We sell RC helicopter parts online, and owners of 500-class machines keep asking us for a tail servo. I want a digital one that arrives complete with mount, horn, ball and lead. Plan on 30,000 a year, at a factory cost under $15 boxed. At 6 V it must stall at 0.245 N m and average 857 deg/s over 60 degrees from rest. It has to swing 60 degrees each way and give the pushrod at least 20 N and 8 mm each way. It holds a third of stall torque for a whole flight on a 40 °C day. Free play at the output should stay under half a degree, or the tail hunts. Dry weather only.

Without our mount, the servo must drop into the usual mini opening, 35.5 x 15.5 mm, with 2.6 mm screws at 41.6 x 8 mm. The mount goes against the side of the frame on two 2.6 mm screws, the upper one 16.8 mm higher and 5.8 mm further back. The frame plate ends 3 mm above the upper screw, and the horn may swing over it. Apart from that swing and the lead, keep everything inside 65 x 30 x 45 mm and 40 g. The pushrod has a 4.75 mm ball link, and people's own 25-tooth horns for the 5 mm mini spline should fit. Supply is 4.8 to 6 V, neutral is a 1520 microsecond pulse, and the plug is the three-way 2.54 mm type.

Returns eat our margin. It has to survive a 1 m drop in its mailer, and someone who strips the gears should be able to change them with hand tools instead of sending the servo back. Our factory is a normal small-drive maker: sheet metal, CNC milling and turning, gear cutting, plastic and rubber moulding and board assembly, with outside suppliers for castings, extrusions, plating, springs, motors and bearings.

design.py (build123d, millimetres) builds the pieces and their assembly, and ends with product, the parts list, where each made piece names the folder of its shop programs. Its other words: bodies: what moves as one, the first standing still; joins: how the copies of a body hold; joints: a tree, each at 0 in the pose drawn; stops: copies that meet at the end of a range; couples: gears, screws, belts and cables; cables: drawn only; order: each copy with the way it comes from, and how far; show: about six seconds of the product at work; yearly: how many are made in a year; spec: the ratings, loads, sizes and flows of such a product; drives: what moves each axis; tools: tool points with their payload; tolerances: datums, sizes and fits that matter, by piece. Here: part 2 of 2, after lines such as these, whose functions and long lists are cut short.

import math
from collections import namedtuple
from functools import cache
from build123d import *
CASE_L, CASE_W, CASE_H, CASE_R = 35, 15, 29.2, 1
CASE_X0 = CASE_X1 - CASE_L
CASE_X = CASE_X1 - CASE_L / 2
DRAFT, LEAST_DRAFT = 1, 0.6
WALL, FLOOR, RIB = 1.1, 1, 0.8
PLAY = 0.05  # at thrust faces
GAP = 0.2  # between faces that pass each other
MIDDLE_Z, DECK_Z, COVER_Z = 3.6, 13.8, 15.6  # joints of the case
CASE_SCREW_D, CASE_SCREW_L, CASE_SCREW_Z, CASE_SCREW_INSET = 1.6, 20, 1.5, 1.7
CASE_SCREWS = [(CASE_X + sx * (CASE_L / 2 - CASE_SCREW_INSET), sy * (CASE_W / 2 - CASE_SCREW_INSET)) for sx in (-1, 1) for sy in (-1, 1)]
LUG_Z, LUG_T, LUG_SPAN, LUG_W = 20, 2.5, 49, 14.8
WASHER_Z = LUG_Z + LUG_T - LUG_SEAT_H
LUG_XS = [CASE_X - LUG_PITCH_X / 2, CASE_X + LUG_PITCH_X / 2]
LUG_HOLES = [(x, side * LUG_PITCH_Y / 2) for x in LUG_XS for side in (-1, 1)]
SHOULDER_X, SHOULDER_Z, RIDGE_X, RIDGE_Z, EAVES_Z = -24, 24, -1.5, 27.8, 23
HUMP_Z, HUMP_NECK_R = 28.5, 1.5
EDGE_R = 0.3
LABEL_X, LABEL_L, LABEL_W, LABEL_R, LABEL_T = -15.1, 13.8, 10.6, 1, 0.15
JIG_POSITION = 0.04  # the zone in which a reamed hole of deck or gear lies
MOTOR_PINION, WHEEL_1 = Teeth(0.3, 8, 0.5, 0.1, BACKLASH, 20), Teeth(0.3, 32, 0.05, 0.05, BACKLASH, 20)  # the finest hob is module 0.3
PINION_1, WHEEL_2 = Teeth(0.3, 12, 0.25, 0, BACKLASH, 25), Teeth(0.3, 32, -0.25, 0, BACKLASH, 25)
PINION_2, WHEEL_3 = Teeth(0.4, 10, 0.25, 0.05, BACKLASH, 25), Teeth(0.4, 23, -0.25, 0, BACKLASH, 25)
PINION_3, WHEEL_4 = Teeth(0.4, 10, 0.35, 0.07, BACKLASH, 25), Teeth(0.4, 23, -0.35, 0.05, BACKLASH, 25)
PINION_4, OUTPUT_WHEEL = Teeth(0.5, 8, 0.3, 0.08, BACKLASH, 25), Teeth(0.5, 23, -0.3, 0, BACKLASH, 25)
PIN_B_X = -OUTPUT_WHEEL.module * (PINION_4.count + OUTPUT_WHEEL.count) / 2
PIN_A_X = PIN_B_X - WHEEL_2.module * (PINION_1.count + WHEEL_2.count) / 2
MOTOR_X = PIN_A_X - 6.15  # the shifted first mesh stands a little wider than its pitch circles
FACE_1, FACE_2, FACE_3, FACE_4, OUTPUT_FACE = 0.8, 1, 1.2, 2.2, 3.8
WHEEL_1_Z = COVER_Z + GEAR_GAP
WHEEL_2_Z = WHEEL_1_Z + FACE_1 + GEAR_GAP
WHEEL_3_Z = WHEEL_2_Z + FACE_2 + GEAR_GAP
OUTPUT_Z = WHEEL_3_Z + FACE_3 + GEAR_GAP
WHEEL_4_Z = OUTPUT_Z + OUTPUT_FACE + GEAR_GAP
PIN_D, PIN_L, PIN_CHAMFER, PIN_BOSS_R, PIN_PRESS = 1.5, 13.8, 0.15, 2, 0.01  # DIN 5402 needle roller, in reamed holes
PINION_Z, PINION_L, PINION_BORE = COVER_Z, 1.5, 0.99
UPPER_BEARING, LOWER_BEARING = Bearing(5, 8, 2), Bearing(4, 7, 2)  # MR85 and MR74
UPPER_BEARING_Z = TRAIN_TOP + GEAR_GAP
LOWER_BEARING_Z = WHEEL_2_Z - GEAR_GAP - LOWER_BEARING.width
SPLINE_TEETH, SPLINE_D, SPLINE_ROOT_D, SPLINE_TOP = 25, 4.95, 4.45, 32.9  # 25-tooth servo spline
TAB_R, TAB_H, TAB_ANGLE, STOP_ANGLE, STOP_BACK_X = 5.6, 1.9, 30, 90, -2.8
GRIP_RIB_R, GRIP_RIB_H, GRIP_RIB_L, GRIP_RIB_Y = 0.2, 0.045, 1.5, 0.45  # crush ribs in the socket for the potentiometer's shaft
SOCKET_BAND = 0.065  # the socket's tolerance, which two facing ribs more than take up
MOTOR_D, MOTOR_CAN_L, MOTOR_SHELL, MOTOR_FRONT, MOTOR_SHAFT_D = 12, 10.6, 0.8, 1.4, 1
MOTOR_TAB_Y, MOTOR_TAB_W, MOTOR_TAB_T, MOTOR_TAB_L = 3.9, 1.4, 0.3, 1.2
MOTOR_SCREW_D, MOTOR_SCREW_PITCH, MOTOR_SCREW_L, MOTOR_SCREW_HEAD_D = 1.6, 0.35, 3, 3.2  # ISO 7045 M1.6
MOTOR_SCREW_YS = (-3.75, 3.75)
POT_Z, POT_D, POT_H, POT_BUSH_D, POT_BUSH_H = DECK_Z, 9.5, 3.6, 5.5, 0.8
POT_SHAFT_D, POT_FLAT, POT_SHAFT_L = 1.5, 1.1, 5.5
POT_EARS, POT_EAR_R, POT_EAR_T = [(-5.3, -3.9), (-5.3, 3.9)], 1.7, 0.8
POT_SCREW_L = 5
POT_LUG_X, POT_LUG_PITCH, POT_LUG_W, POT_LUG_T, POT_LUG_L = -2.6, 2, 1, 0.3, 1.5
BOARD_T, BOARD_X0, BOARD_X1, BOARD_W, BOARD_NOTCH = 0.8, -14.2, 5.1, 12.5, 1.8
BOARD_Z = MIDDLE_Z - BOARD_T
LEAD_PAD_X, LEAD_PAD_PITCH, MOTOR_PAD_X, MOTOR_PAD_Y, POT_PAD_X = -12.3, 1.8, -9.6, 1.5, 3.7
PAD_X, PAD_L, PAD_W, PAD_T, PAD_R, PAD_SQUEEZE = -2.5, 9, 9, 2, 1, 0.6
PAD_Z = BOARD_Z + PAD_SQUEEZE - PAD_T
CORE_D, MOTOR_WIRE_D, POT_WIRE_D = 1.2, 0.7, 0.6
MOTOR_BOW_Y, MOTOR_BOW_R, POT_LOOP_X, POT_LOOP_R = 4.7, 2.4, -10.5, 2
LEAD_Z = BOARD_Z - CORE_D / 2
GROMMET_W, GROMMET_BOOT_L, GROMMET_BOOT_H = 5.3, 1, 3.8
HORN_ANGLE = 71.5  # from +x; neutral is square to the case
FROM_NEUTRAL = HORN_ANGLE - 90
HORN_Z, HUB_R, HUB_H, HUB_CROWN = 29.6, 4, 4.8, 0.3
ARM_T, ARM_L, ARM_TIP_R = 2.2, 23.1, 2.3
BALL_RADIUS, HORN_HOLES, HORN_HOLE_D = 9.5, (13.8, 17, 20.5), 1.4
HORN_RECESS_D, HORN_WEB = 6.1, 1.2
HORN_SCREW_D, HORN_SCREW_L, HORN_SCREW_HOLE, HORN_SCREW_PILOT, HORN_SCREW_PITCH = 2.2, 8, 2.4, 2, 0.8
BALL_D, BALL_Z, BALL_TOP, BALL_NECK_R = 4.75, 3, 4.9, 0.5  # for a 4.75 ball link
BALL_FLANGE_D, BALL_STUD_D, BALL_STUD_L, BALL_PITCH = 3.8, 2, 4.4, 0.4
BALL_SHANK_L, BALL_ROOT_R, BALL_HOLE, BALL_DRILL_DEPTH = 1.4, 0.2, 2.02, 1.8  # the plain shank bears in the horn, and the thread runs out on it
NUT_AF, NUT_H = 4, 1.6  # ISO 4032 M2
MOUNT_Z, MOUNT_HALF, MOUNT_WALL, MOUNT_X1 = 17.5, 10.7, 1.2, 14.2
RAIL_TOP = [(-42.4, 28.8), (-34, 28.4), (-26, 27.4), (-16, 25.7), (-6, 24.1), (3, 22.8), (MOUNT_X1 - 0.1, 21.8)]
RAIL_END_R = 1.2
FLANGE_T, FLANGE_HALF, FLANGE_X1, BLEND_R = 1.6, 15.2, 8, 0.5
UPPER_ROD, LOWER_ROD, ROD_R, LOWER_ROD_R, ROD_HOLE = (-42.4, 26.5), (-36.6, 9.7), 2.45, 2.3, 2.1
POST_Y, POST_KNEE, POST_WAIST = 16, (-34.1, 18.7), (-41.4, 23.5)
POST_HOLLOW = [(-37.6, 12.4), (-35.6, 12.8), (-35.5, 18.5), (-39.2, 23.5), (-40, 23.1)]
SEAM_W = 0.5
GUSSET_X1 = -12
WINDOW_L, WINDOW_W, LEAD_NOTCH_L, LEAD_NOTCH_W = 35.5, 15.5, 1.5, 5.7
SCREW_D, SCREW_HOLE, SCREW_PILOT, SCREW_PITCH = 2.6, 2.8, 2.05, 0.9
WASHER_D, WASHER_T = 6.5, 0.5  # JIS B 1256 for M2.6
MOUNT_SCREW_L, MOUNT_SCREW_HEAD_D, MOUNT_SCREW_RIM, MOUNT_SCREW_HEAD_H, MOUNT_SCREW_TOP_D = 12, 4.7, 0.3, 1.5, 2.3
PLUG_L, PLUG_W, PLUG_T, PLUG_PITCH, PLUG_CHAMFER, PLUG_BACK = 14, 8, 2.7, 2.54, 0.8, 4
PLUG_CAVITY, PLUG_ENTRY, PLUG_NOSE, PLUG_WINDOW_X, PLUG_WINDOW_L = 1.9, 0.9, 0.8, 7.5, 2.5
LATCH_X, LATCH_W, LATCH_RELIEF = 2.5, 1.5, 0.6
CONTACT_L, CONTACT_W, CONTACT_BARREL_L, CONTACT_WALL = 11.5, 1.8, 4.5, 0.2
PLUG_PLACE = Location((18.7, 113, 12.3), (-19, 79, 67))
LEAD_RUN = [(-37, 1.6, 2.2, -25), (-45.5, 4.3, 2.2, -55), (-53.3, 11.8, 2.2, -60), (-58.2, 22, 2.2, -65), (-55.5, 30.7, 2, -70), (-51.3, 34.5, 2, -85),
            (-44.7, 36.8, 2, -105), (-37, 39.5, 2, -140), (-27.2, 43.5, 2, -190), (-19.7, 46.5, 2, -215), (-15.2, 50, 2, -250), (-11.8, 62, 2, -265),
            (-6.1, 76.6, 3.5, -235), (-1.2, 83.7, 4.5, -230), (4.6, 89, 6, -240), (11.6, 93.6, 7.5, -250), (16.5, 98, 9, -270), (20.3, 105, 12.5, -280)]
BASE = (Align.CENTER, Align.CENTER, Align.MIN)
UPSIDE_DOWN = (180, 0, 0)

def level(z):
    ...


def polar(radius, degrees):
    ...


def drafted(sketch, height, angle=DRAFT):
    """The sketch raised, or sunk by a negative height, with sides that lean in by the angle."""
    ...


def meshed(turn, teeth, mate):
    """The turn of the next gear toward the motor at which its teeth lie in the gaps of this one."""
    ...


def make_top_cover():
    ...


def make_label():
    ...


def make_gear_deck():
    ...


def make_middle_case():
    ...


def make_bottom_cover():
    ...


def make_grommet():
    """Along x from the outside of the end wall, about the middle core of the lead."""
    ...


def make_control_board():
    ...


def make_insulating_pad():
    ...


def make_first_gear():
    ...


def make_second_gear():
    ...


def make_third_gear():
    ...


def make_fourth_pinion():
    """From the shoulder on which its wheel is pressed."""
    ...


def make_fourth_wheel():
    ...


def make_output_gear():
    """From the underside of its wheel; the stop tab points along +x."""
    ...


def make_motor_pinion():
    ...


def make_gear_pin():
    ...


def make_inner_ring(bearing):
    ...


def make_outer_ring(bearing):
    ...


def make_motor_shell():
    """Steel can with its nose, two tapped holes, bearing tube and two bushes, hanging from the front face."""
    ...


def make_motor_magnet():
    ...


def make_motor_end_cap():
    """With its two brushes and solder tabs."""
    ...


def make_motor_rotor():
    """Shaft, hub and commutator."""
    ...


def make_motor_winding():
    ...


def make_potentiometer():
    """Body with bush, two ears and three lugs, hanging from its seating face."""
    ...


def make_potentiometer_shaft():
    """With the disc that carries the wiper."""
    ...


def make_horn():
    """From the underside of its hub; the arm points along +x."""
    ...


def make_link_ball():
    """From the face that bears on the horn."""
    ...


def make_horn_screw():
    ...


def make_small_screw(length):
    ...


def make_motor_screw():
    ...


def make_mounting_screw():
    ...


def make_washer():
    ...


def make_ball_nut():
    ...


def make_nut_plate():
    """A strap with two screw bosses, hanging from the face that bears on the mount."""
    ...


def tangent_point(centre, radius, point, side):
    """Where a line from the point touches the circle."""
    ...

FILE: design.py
def make_mount():
    x0, middle_y = UPPER_ROD[0], (POST_Y - MOUNT_HALF) / 2
    foot_z = LOWER_ROD[1] - LOWER_ROD_R
    seam_y, heel = MOUNT_HALF + SEAM_W / 2, (POST_KNEE[0] + PLAY, MOUNT_Z)
    with BuildSketch(level(MOUNT_Z)) as plan:
        Rectangle(3 * CASE_L, 2 * MOUNT_HALF)
    with BuildSketch() as bay:
        Rectangle(3 * CASE_L, 2 * (MOUNT_HALF - MOUNT_WALL) - GAP)
    with BuildPart() as mount:
        # Tray: a floor between two rails that fall toward the horn, and run on below it as gussets
        for z in (CASE_H, foot_z):
            add(drafted(plan.sketch, z - MOUNT_Z, LEAST_DRAFT))
        with BuildSketch(Plane.XZ) as side:
            with BuildLine():
                Spline(RAIL_TOP)
                Polyline(RAIL_TOP[0], UPPER_ROD, (LOWER_ROD[0], MOUNT_Z), LOWER_ROD, (GUSSET_X1, MOUNT_Z), (MOUNT_X1, MOUNT_Z), RAIL_TOP[-1])
            make_face()
            fillet(side.vertices().sort_by_distance(RAIL_TOP[-1])[0], RAIL_END_R)
        extrude(amount=POST_Y, both=True, mode=Mode.INTERSECT)
        add(drafted(level(LUG_Z) * bay.sketch, CASE_H - LUG_Z, -LEAST_DRAFT), mode=Mode.SUBTRACT)
        add(drafted(level(MOUNT_Z) * bay.sketch, foot_z - MOUNT_Z, -LEAST_DRAFT), mode=Mode.SUBTRACT)
        fillet([edge for edge in mount.edges() if edge.length > CASE_L and edge.center().Z > LUG_Z + RIB], EDGE_R)
        # Cross post: two screw tubes joined by a three-cornered body. It stands out on the side that is screwed to the helicopter.
        with BuildSketch(Plane.XZ.offset(MOUNT_HALF)) as section:
            Polygon(UPPER_ROD, POST_WAIST, tangent_point(LOWER_ROD, LOWER_ROD_R, POST_WAIST, 1), tangent_point(LOWER_ROD, LOWER_ROD_R, heel, -1),
                    heel, POST_KNEE, tangent_point(UPPER_ROD, ROD_R - PLAY, POST_KNEE, 1), align=None)
            fillet(section.vertices().sort_by_distance(POST_KNEE)[0], RAIL_END_R)
            with Locations(LOWER_ROD):
                Circle(LOWER_ROD_R)
        extrude(amount=-(POST_Y + MOUNT_HALF))
        # The upper tube has a seam in line with the rail
        with BuildSketch(Plane((x0, 0, UPPER_ROD[1]), x_dir=(0, 0, -1), z_dir=(1, 0, 0))) as tube:
            Polygon((0, -MOUNT_HALF), (ROD_R, -MOUNT_HALF), (ROD_R, MOUNT_HALF), (ROD_R - SEAM_W / 2, seam_y), (ROD_R, MOUNT_HALF + SEAM_W), (ROD_R, POST_Y), (0, POST_Y), align=None)
            fillet(tube.vertices().sort_by_distance((ROD_R, -MOUNT_HALF))[0], 2 * EDGE_R)
        revolve(axis=Axis((x0, 0, UPPER_ROD[1]), (0, 1, 0)))
        # Flange that braces the post
        with BuildSketch(level(MOUNT_Z)):
            Polygon((POST_KNEE[0] - WALL, MOUNT_HALF - GAP), (FLANGE_X1, MOUNT_HALF - GAP), (POST_KNEE[0] - WALL, FLANGE_HALF), align=None)
        extrude(amount=FLANGE_T)
        # Its edge is rounded, and it blends into rail and post; so do the rails into the post
        flange_z, flange_y = MOUNT_Z + FLANGE_T, (MOUNT_HALF + FLANGE_HALF) / 2
        fillet(mount.edges().sort_by_distance((GUSSET_X1, flange_y, flange_z))[0], EDGE_R)
        fillet([mount.edges().sort_by_distance(spot)[0] for spot in ((GUSSET_X1, MOUNT_HALF, flange_z), (POST_KNEE[0], flange_y, flange_z))], BLEND_R)
        fillet([mount.edges().sort_by_distance((LOWER_ROD[0], side * (MOUNT_HALF - MOUNT_WALL), EAVES_Z))[0] for side in (-1, 1)], BLEND_R)
        # Hollow and screw holes, cored from both ends
        with BuildSketch() as cores:
            Polygon(POST_HOLLOW, align=None)
            with Locations(UPPER_ROD, LOWER_ROD):
                Circle(ROD_HOLE / 2 - 2 * PLAY)
        for way in (-1, 1):
            add(Plane.XZ.offset(-middle_y) * drafted(cores.sketch, way * (POST_Y - middle_y), -LEAST_DRAFT), mode=Mode.SUBTRACT)
        # Window with a notch for the lead, and the four screw holes
        with BuildSketch(level(MOUNT_Z)) as window:
            with Locations((CASE_X, 0)):
                RectangleRounded(WINDOW_L, WINDOW_W, CASE_R)
            with Locations((CASE_X - WINDOW_L / 2, 0)):
                RectangleRounded(2 * LEAD_NOTCH_L, LEAD_NOTCH_W, RIB)
            with Locations(LUG_HOLES):
                Circle(SCREW_HOLE / 2)
        add(drafted(window.sketch, LUG_Z - MOUNT_Z, -LEAST_DRAFT), mode=Mode.SUBTRACT)
    return mount.part


def make_plug_housing():
    """Along +x from the face at which the cores go in."""
    with BuildPart() as plug:
        Box(PLUG_L, PLUG_W, PLUG_T, align=(Align.MIN, Align.CENTER, Align.CENTER))
        with BuildSketch(Plane.YZ.offset(PLUG_BACK)):
            with Locations((-PLUG_W / 2, -PLUG_T / 2), (PLUG_W / 2, -PLUG_T / 2)):
                RegularPolygon(PLUG_CHAMFER, 4)
        extrude(amount=PLUG_L, mode=Mode.SUBTRACT)
        for k in (-1, 0, 1):
            with Locations((0, k * PLUG_PITCH)):
                Box(PLUG_L - PLUG_NOSE, PLUG_CAVITY, PLUG_CAVITY, align=(Align.MIN, Align.CENTER, Align.CENTER), mode=Mode.SUBTRACT)
                Box(PLUG_L, PLUG_ENTRY, PLUG_ENTRY, align=(Align.MIN, Align.CENTER, Align.CENTER), mode=Mode.SUBTRACT)
            with Locations((PLUG_WINDOW_X, k * PLUG_PITCH)):
                Box(PLUG_WINDOW_L, PLUG_CAVITY, PLUG_T, align=BASE, mode=Mode.SUBTRACT)
        # The face is cut back round the three tongues that latch the contacts
        with BuildSketch(level(PLUG_T / 2)):
            with Locations((LATCH_X, 0)):
                Rectangle(PLUG_WINDOW_X + PLUG_WINDOW_L / 2 - LATCH_X, PLUG_W, align=(Align.MIN, Align.CENTER))
            with Locations([(LATCH_X, k * PLUG_PITCH) for k in (-1, 0, 1)]):
                Rectangle(PLUG_WINDOW_X - LATCH_X, LATCH_W, align=(Align.MIN, Align.CENTER), mode=Mode.SUBTRACT)
        extrude(amount=-LATCH_RELIEF, mode=Mode.SUBTRACT)
    return plug.part


def make_socket_contact():
    """Along +x from the mouth of its crimp barrel."""
    with BuildPart() as contact:
        with BuildSketch(Plane.YZ):
            Circle(CORE_D / 2 + CONTACT_WALL)
            Circle(CORE_D / 2, mode=Mode.SUBTRACT)
        extrude(amount=CONTACT_BARREL_L)
        with BuildSketch(Plane.YZ.offset(CONTACT_BARREL_L)):
            Rectangle(CONTACT_W, CONTACT_W)
            Rectangle(PLUG_ENTRY, PLUG_ENTRY, mode=Mode.SUBTRACT)
        extrude(amount=CONTACT_L - CONTACT_BARREL_L)
    return contact.part


CONTACT_X = PLUG_L - PLUG_NOSE - CONTACT_L
TURN_4 = meshed(FROM_NEUTRAL, OUTPUT_WHEEL, PINION_4)
TURN_3 = meshed(TURN_4, WHEEL_4, PINION_3)
TURN_2 = 180 - (180 + WHEEL_3.count * TURN_3) / PINION_2.count
TURN_1 = meshed(TURN_2, WHEEL_2, PINION_1)
TURN_MOTOR = meshed(TURN_1, WHEEL_1, MOTOR_PINION)
BALL_AT = (*polar(BALL_RADIUS, HORN_ANGLE), HORN_Z + HUB_H)


def lead_core(k):
    """The way of one core of the lead, from its pad to its contact: 1 white, 0 red, -1 black."""
    way = [((LEAD_PAD_X, k * LEAD_PAD_PITCH, LEAD_Z), (-1, 0, 0)), ((MOTOR_X, k * CORE_D, LEAD_Z), (-1, 0, 0)), ((CASE_X0 - GROMMET_BOOT_L, k * CORE_D, LEAD_Z), (-1, 0, 0))]
    plug_in = Plane(PLUG_PLACE).x_dir
    middle = [Vector(CASE_X0 - GROMMET_BOOT_L, 0, LEAD_Z), *[Vector(row[:3]) for row in LEAD_RUN], PLUG_PLACE.position - plug_in * 3]
    for before, here, after, row in zip(middle, middle[1:], middle[2:], LEAD_RUN):
        along = ((here - before).normalized() + (after - here).normalized()).normalized()
        right = along.cross(Vector(0, 0, 1)).normalized()
        sideways, upward = polar(k * CORE_D, row[3])
        way.append((here + right * sideways + right.cross(along) * upward, along))
    way += [((PLUG_PLACE * Location((x, k * PLUG_PITCH, 0))).position, plug_in) for x in (0, CONTACT_X + CONTACT_BARREL_L)]
    return [["case", list(point), list(direction)] for point, direction in way]


def motor_wire(side):
    """From its tab in a slack bow to its pad on the underside of the board."""
    way = [(MOTOR_X + MOTOR_TAB_W / 2, MOTOR_TAB_Y, 1, 0), (BOARD_X0, MOTOR_BOW_Y, 1, 0), (MOTOR_PAD_X - MOTOR_BOW_R, MOTOR_BOW_Y, 1, 0),
           (MOTOR_PAD_X, MOTOR_BOW_Y - MOTOR_BOW_R, 0, -1), (MOTOR_PAD_X, MOTOR_PAD_Y, 0, -1)]
    return [["case", [x, side * y, BOARD_Z - MOTOR_WIRE_D / 2], [dx, side * dy, 0]] for x, y, dx, dy in way]


def pot_wire(k):
    """From its lug to its hole, folded in the bay: 30 long, so that the board can be wired and tested outside the case."""
    low, middle, high = (MIDDLE_Z + count * POT_LOOP_R for count in (1, 2, 3))
    way = [(POT_LUG_X - POT_LUG_T / 2, high, -1, 0), (POT_LOOP_X, high, -1, 0), (POT_LOOP_X - POT_LOOP_R, middle, 0, -1),
           (POT_LOOP_X, low, 1, 0), (POT_PAD_X - POT_LOOP_R, low, 1, 0), (POT_PAD_X, MIDDLE_Z, 0, -1)]
    return [["case", [x, k * POT_LUG_PITCH, z], [dx, 0, dz]] for x, z, dx, dz in way]


if __name__ == "__main__":
    gear_pin, case_screw, pot_screw, motor_screw = make_gear_pin(), make_small_screw(CASE_SCREW_L), make_small_screw(POT_SCREW_L), make_motor_screw()
    washer, mounting_screw, nut_plate, contact = make_washer(), make_mounting_screw(), make_nut_plate(), make_socket_contact()
    assembly = Compound(children=[
        Location() * make_middle_case(),  # Middle case-1
        Location() * make_gear_deck(),  # Gear deck-1
        Location() * make_top_cover(),  # Top cover-1
        Location() * make_bottom_cover(),  # Bottom cover-1
        Location((LABEL_X, 0, HUMP_Z - LABEL_T)) * make_label(),  # Label-1
        *[Location((x, y, CASE_SCREW_Z), UPSIDE_DOWN) * case_screw for x, y in CASE_SCREWS],  # Case screw
        Location((MOTOR_X, 0, DECK_Z)) * make_motor_shell(),  # Motor shell-1
        Location((MOTOR_X, 0, DECK_Z)) * make_motor_magnet(),  # Motor magnet-1
        Location((MOTOR_X, 0, DECK_Z)) * make_motor_end_cap(),  # Motor end cap-1
        Location((MOTOR_X, 0, DECK_Z)) * make_motor_rotor(),  # Motor rotor-1
        Location((MOTOR_X, 0, DECK_Z)) * make_motor_winding(),  # Motor winding-1
        Location((MOTOR_X, 0, PINION_Z), TURN_MOTOR) * make_motor_pinion(),  # Motor pinion-1
        *[Location((MOTOR_X, y, COVER_Z)) * motor_screw for y in MOTOR_SCREW_YS],  # Motor screw
        *[Location((x, 0, DECK_Z)) * gear_pin for x in (PIN_A_X, PIN_B_X)],  # Gear pin
        Location((PIN_A_X, 0, WHEEL_1_Z), TURN_1) * make_first_gear(),  # First gear-1
        Location((PIN_B_X, 0, WHEEL_2_Z), TURN_2) * make_second_gear(),  # Second gear-1
        Location((PIN_A_X, 0, WHEEL_3_Z), TURN_3) * make_third_gear(),  # Third gear-1
        Location((PIN_B_X, 0, WHEEL_4_Z), TURN_4) * make_fourth_pinion(),  # Fourth pinion-1
        Location((PIN_B_X, 0, WHEEL_4_Z), TURN_4) * make_fourth_wheel(),  # Fourth wheel-1
        Location((0, 0, OUTPUT_Z), FROM_NEUTRAL) * make_output_gear(),  # Output gear-1
        Location((0, 0, LOWER_BEARING_Z)) * make_outer_ring(LOWER_BEARING),  # Lower bearing outer ring-1
        Location((0, 0, LOWER_BEARING_Z)) * make_inner_ring(LOWER_BEARING),  # Lower bearing inner ring-1
        Location((0, 0, UPPER_BEARING_Z)) * make_outer_ring(UPPER_BEARING),  # Upper bearing outer ring-1
        Location((0, 0, UPPER_BEARING_Z)) * make_inner_ring(UPPER_BEARING),  # Upper bearing inner ring-1
        Location((0, 0, POT_Z)) * make_potentiometer(),  # Potentiometer-1
        Location((0, 0, POT_Z), FROM_NEUTRAL) * make_potentiometer_shaft(),  # Potentiometer shaft-1
        *[Location((x, y, POT_Z - POT_H), UPSIDE_DOWN) * pot_screw for x, y in POT_EARS],  # Potentiometer screw
        Location((0, 0, BOARD_Z)) * make_control_board(),  # Control board-1
        Location((PAD_X, 0, PAD_Z)) * make_insulating_pad(),  # Insulating pad-1
        Location((CASE_X0, 0, LEAD_Z)) * make_grommet(),  # Grommet-1
        Location((0, 0, HORN_Z), HORN_ANGLE) * make_horn(),  # Horn-1
        Location((0, 0, SPLINE_TOP + HORN_WEB), 30) * make_horn_screw(),  # Horn screw-1
        Location(BALL_AT, HORN_ANGLE) * make_link_ball(),  # Link ball-1
        Location(Vector(BALL_AT) - (0, 0, ARM_T + NUT_H), HORN_ANGLE) * make_ball_nut(),  # Ball nut-1
        Location() * make_mount(),  # Mount-1
        *[Location((x, 0, MOUNT_Z)) * nut_plate for x in LUG_XS],  # Nut plate
        *[Location((x, y, WASHER_Z)) * washer for x, y in LUG_HOLES],  # Washer
        *[Location((x, y, WASHER_Z + WASHER_T)) * mounting_screw for x, y in LUG_HOLES],  # Mounting screw
        PLUG_PLACE * make_plug_housing(),  # Plug housing-1
        *[PLUG_PLACE * Location((CONTACT_X, k * PLUG_PITCH, 0)) * contact for k in (1, 0, -1)],  # Socket contact
    ])


def copies(name, count):
    return [f"{name}-{k + 1}" for k in range(count)]


def forms_thread(d, pitch, length):
    return [{"male": True, "d": d, "pitch": -pitch, "from": [0, 0, 0], "to": [0, 0, -length]}]


def hinge(name, x, z):
    return {"name": name, "type": "hinge", "on": "case", "moves": name, "at": [x, 0, z], "axis": [0, 0, 1]}


def couple(follows, drive, wheel, pinion, between):
    return {"follows": follows, "drive": drive, "ratio": -wheel.count / pinion.count, "between": between}


MOTOR = "coreless DC motor 12 x 12, 6 V, 4 ohm, 1.85 mN m per A, 30000 rpm, rotor 0.12 g cm2"
POT = "servo potentiometer 5k linear, 9.5 mm, 220 degrees"
PLUG = "servo plug, 3-way 2.54 mm, with crimp socket contacts, 3 A"
ABOVE, BELOW = [0, 0, 1], [0, 0, -1]

product = {
    "name": "Digital coreless tail servo in its mount",
    "yearly": 30000,
    "pieces": {
        "Top cover": {"folder": "top_cover", "material": "PA6-GF30", "finish": "black plastic"},
        "Gear deck": {"folder": "gear_deck", "material": "PA6-GF30", "finish": "black plastic"},
        "Middle case": {"folder": "middle_case", "material": "aluminium 6063-T6", "finish": "black anodised aluminium"},
        "Bottom cover": {"folder": "bottom_cover", "material": "PA6-GF30", "finish": "black plastic"},
        "Label": {"folder": "label", "material": "PET", "finish": "#c9d0d8 plastic"},
        "Motor pinion": {"folder": "motor_pinion", "material": "brass C360", "finish": "brass"},
        "First gear": {"folder": "first_gear", "material": "acetal (POM)", "finish": "white plastic"},
        "Second gear": {"folder": "second_gear", "material": "PA6-GF30", "finish": "#e6e0c8 plastic"},
        "Third gear": {"folder": "third_gear", "material": "PA6-GF30", "finish": "#e6e0c8 plastic"},
        "Fourth pinion": {"folder": "fourth_pinion", "material": "brass C360", "finish": "brass"},
        "Fourth wheel": {"folder": "fourth_wheel", "material": "brass C360", "finish": "brass"},
        "Output gear": {"folder": "output_gear", "material": "PA6-GF30", "finish": "black plastic"},
        "Control board": {"folder": "control_board", "material": "FR4", "finish": "green"},
        "Insulating pad": {"folder": "insulating_pad", "material": "foam", "finish": "dark grey foam"},
        "Grommet": {"folder": "grommet", "material": "rubber NBR", "finish": "black rubber"},
        "Horn": {"folder": "horn", "material": "PA6-GF30", "finish": "black plastic"},
        "Link ball": {"folder": "link_ball", "material": "stainless steel 303", "finish": "stainless steel",
                      "threads": [{"male": True, "d": BALL_STUD_D, "pitch": BALL_PITCH, "from": [0, 0, -BALL_SHANK_L], "to": [0, 0, -BALL_STUD_L]}]},
        "Mount": {"folder": "mount", "material": "PA6-GF30", "finish": "black plastic"},
        "Nut plate": {"folder": "nut_plate", "material": "PA6", "finish": "black plastic"},
        "Motor shell": {"bought": MOTOR, "material": "steel", "finish": "nickel steel", "grams": 3.6,
                        "threads": [{"male": False, "d": MOTOR_SCREW_D, "pitch": MOTOR_SCREW_PITCH, "from": [0, y, 0], "to": [0, y, -MOTOR_FRONT]} for y in MOTOR_SCREW_YS]},
        "Motor magnet": {"bought": MOTOR, "material": "neodymium magnet", "finish": "dark grey paint", "grams": 2.4},
        "Motor end cap": {"bought": MOTOR, "material": "PBT-GF30", "finish": "black plastic", "grams": 0.2},
        "Motor rotor": {"bought": MOTOR, "material": "steel", "finish": "steel", "grams": 0.2},
        "Motor winding": {"bought": MOTOR, "material": "copper", "finish": "copper", "grams": 0.45},
        "Potentiometer": {"bought": POT, "material": "PBT-GF30", "finish": "black plastic", "grams": 0.6},
        "Potentiometer shaft": {"bought": POT, "material": "brass", "finish": "brass", "grams": 0.3},
        "Upper bearing outer ring": {"bought": "ball bearing MR85 5x8x2", "material": "bearing steel 100Cr6", "finish": "steel", "grams": 0.18},
        "Upper bearing inner ring": {"bought": "ball bearing MR85 5x8x2", "material": "bearing steel 100Cr6", "finish": "steel", "grams": 0.09},
        "Lower bearing outer ring": {"bought": "ball bearing MR74 4x7x2", "material": "bearing steel 100Cr6", "finish": "steel", "grams": 0.15},
        "Lower bearing inner ring": {"bought": "ball bearing MR74 4x7x2", "material": "bearing steel 100Cr6", "finish": "steel", "grams": 0.08},
        "Gear pin": {"bought": f"hardened and ground pin {PIN_D} x {PIN_L}, DIN 5402", "material": "bearing steel 100Cr6", "finish": "steel", "grams": 0.19},
        "Case screw": {"bought": f"TAPPING {CASE_SCREW_D}x{CASE_SCREW_L}"},
        "Motor screw": {"bought": f"ISO7045 M{MOTOR_SCREW_D}x{MOTOR_SCREW_L}"},
        "Potentiometer screw": {"bought": f"TAPPING {CASE_SCREW_D}x{POT_SCREW_L}"},
        "Horn screw": {"bought": "cross-recess collar head screw for plastics, thread-cutting, 2.2 x 8", "material": "steel", "finish": "blackened steel", "grams": 0.4, "threads": forms_thread(HORN_SCREW_D, HORN_SCREW_PITCH, HORN_SCREW_L)},
        "Mounting screw": {"bought": "socket button head screw for plastics 2.6 x 12", "material": "steel", "finish": "blackened steel", "grams": 0.5, "threads": forms_thread(SCREW_D, SCREW_PITCH, MOUNT_SCREW_L)},
        "Washer": {"bought": "plain washer 2.8 x 6.5 x 0.5, JIS B 1256", "material": "stainless steel 304", "finish": "stainless steel", "grams": 0.1},
        "Ball nut": {"bought": "ISO4032 M2"},
        "Plug housing": {"bought": PLUG, "material": "PA6", "finish": "black plastic", "grams": 0.2},
        "Socket contact": {"bought": PLUG, "material": "phosphor bronze", "finish": "gold", "grams": 0.08},
    },
    "bodies": {
        "case": ["Middle case-1"],
        "output": ["Output gear-1", "Upper bearing inner ring-1", "Lower bearing inner ring-1", "Potentiometer shaft-1", "Horn-1", "Horn screw-1", "Link ball-1", "Ball nut-1"],
        "fourth gear": ["Fourth pinion-1", "Fourth wheel-1"], "third gear": ["Third gear-1"], "second gear": ["Second gear-1"], "first gear": ["First gear-1"],
        "rotor": ["Motor rotor-1", "Motor winding-1", "Motor pinion-1"],
    },
    "joins": [
        ["Motor pinion-1", "Motor rotor-1", "press"], ["Fourth wheel-1", "Fourth pinion-1", "press"],
        ["Gear pin-1", "Gear deck-1", "press"], ["Gear pin-2", "Gear deck-1", "press"],
        ["Lower bearing outer ring-1", "Gear deck-1", "press"], ["Upper bearing outer ring-1", "Top cover-1", "press"],
        ["Label-1", "Top cover-1", "glue"], ["Insulating pad-1", "Bottom cover-1", "glue"], ["Ball nut-1", "Link ball-1", "glue"],
    ],
    # The output has 180 degrees between its stops; the controller goes 60 to each side of neutral. The teeth leave half a degree of backlash, and bores and journals a quarter more.
    "joints": [
        {**hinge("output", 0, UPPER_BEARING_Z), "range": [-STOP_ANGLE - FROM_NEUTRAL, STOP_ANGLE - FROM_NEUTRAL]},
        hinge("fourth gear", PIN_B_X, WHEEL_4_Z), hinge("third gear", PIN_A_X, WHEEL_3_Z),
        hinge("second gear", PIN_B_X, WHEEL_2_Z), hinge("first gear", PIN_A_X, WHEEL_1_Z), hinge("rotor", MOTOR_X, DECK_Z),
    ],
    "stops": [{"joint": "output", "at": side * STOP_ANGLE - FROM_NEUTRAL, "between": ["Output gear-1", "Top cover-1"]} for side in (-1, 1)],
    "couples": [
        couple("fourth gear", "output", OUTPUT_WHEEL, PINION_4, ["Fourth pinion-1", "Output gear-1"]),
        couple("third gear", "fourth gear", WHEEL_4, PINION_3, ["Third gear-1", "Fourth wheel-1"]),
        couple("second gear", "third gear", WHEEL_3, PINION_2, ["Second gear-1", "Third gear-1"]),
        couple("first gear", "second gear", WHEEL_2, PINION_1, ["First gear-1", "Second gear-1"]),
        couple("rotor", "first gear", WHEEL_1, MOTOR_PINION, ["Motor pinion-1", "First gear-1"]),
    ],
    # At 6 V on 4.3 ohm with bridge and lead, less friction: 2.4 mN m x 162 x 0.65 = 0.25 N m at stall, a third of it for good. The nylon teeth bear 90 MPa at the root at stall, and 30 for good.
    "drives": [{"joint": "output", "by": ["Motor shell-1", "Motor rotor-1"], "rated": 0.082, "peak": 0.245, "speed": 857, "brake": False}],
    "tools": [{"on": "Link ball-1", "at": list(Vector(BALL_AT) + (0, 0, BALL_Z)), "payload_kg": 2.6}],

    # Rails: 4.8 to 6 V, 1.4 A at stall, from the receiver by the red and black cores to J1; 3.3 V, 10 mA, from regulator U2.
    # Command: pulses about 1520 microseconds by the white core to J1 and pin 7 of controller U1.
    # Motor: interlocked H-bridge Q1 to Q6 (5 A), which drives, brakes or coasts, by two wires from J2.
    # When the potentiometer shows a stall, U1 drops to a third of the drive.
    # Potentiometer: 3.3 V, wiper and ground by three wires from J3 to pin 1 of U1.
    # There is no holding brake and no stop button: without supply the output is free.
    "cables": [
        *[{"d": CORE_D, "finish": f"{colour} plastic", "through": lead_core(k)} for k, colour in ((1, "white"), (0, "#c0202c"), (-1, "black"))],
        *[{"d": MOTOR_WIRE_D, "finish": f"{colour} plastic", "through": motor_wire(side)} for side, colour in ((1, "#c0202c"), (-1, "blue"))],
        *[{"d": POT_WIRE_D, "finish": f"{colour} plastic", "through": pot_wire(k)} for k, colour in ((1, "#c0202c"), (0, "white"), (-1, "black"))],
    ],
    "order": [
        {"put": ["Middle case-1"]},
        {"group": "motor", "steps": [
            {"put": ["Motor shell-1", "Motor magnet-1", "Motor end cap-1", "Motor rotor-1", "Motor winding-1"]},
            {"put": ["Motor pinion-1"], "from": ABOVE, "travel": 5}]},
        {"group": "deck", "steps": [
            {"put": ["Gear deck-1"]},
            {"put": ["Lower bearing outer ring-1", "Lower bearing inner ring-1"], "from": ABOVE, "travel": 8},
            {"put": ["Potentiometer-1", "Potentiometer shaft-1"], "from": BELOW, "travel": 12},
            {"put": copies("Potentiometer screw", 2), "from": BELOW, "travel": 8},
            {"put": ["@motor"], "from": BELOW, "travel": 10},
            {"put": copies("Motor screw", 2), "from": ABOVE, "travel": 8}]},
        # Motor and potentiometer have their wires on, which hang out below the case
        {"put": ["@deck"], "from": ABOVE, "travel": 20},
        {"put": copies("Gear pin", 2), "from": ABOVE, "travel": 10},
        *[{"put": [f"{name} gear-1"], "from": ABOVE, "travel": 20} for name in ("First", "Second", "Third", "Output")],
        # The reamer is run through the bore again once the wheel is pressed on
        {"group": "fourth gear", "steps": [
            {"put": ["Fourth pinion-1"]},
            {"put": ["Fourth wheel-1"], "from": ABOVE, "travel": 5}]},
        {"put": ["@fourth gear"], "from": ABOVE, "travel": 20},
        {"group": "cover", "steps": [
            {"put": ["Top cover-1"]},
            {"put": ["Upper bearing outer ring-1", "Upper bearing inner ring-1"], "from": BELOW, "travel": 15}]},
        {"put": ["@cover"], "from": ABOVE, "travel": 20},
        # With the case upside down, the potentiometer's wires are soldered with the board beside it. The board is laid in, and lead and motor wires are soldered on its open underside.
        {"put": ["Control board-1"], "from": BELOW, "travel": 8},
        {"put": ["Grommet-1"], "from": BELOW, "travel": 8},
        {"group": "bottom", "steps": [
            {"put": ["Bottom cover-1"]},
            {"put": ["Insulating pad-1"], "from": ABOVE, "travel": 8}]},
        {"put": ["@bottom"], "from": BELOW, "travel": 10},
        {"put": copies("Case screw", 4), "from": BELOW, "travel": 25},
        {"put": ["Label-1"], "from": ABOVE, "travel": 8},
        # The lead is fed through the window first, and the servo tipped in after it
        {"put": ["Mount-1"], "from": BELOW, "travel": 35},
        # At the motor end the plate brushes past the grommet, with the lead bent aside
        {"put": copies("Nut plate", 2), "from": BELOW, "travel": 20},
        {"put": copies("Washer", 4), "from": ABOVE, "travel": 15},
        {"put": copies("Mounting screw", 4), "from": ABOVE, "travel": 22},
        {"group": "horn", "steps": [
            {"put": ["Horn-1"]},
            {"put": ["Link ball-1"], "from": ABOVE, "travel": 8},
            {"put": ["Ball nut-1"], "from": BELOW, "travel": 6}]},
        {"put": ["@horn"], "from": ABOVE, "travel": 8},
        {"put": ["Horn screw-1"], "from": ABOVE, "travel": 12},
        {"put": ["Plug housing-1", *copies("Socket contact", 3)], "from": ABOVE, "travel": 20},
    ],
    "show": [{"move": {"output": angle - FROM_NEUTRAL}, "seconds": seconds} for angle, seconds in ((0, 0.5), (60, 1), (-60, 1.5), (25, 0.8), (-15, 0.5), (10, 0.4), (0, 0.4), (FROM_NEUTRAL, 0.6))],
    # The deck's jig locates on the bearing's seat, and those of the moulded gears on their teeth
    "tolerances": {
        "Gear deck": {"datums": [[CASE_X, CASE_W / 4, DECK_Z], [0, 0, COVER_Z], [MOTOR_X, 0, DECK_Z + RIB]],
                      "features": [{"at": [x, 0, DECK_Z + RIB], "position": JIG_POSITION} for x in (PIN_B_X, PIN_A_X, MOTOR_X)]},
        **{f"{name} gear": {"features": [{"at": [0, 0, FACE_1], "position": JIG_POSITION}]} for name in ("First", "Second", "Third")},
        "Output gear": {"features": [{"at": [0, 0, -GRIP_RIB_L], "d": POT_SHAFT_D, "size": [0, SOCKET_BAND]}]},
    },
    "spec": {"grams": 36, "volts": 6, "watts": 8, "loads": [{"joint": "output", "newton_metres": 0.245}]},
}
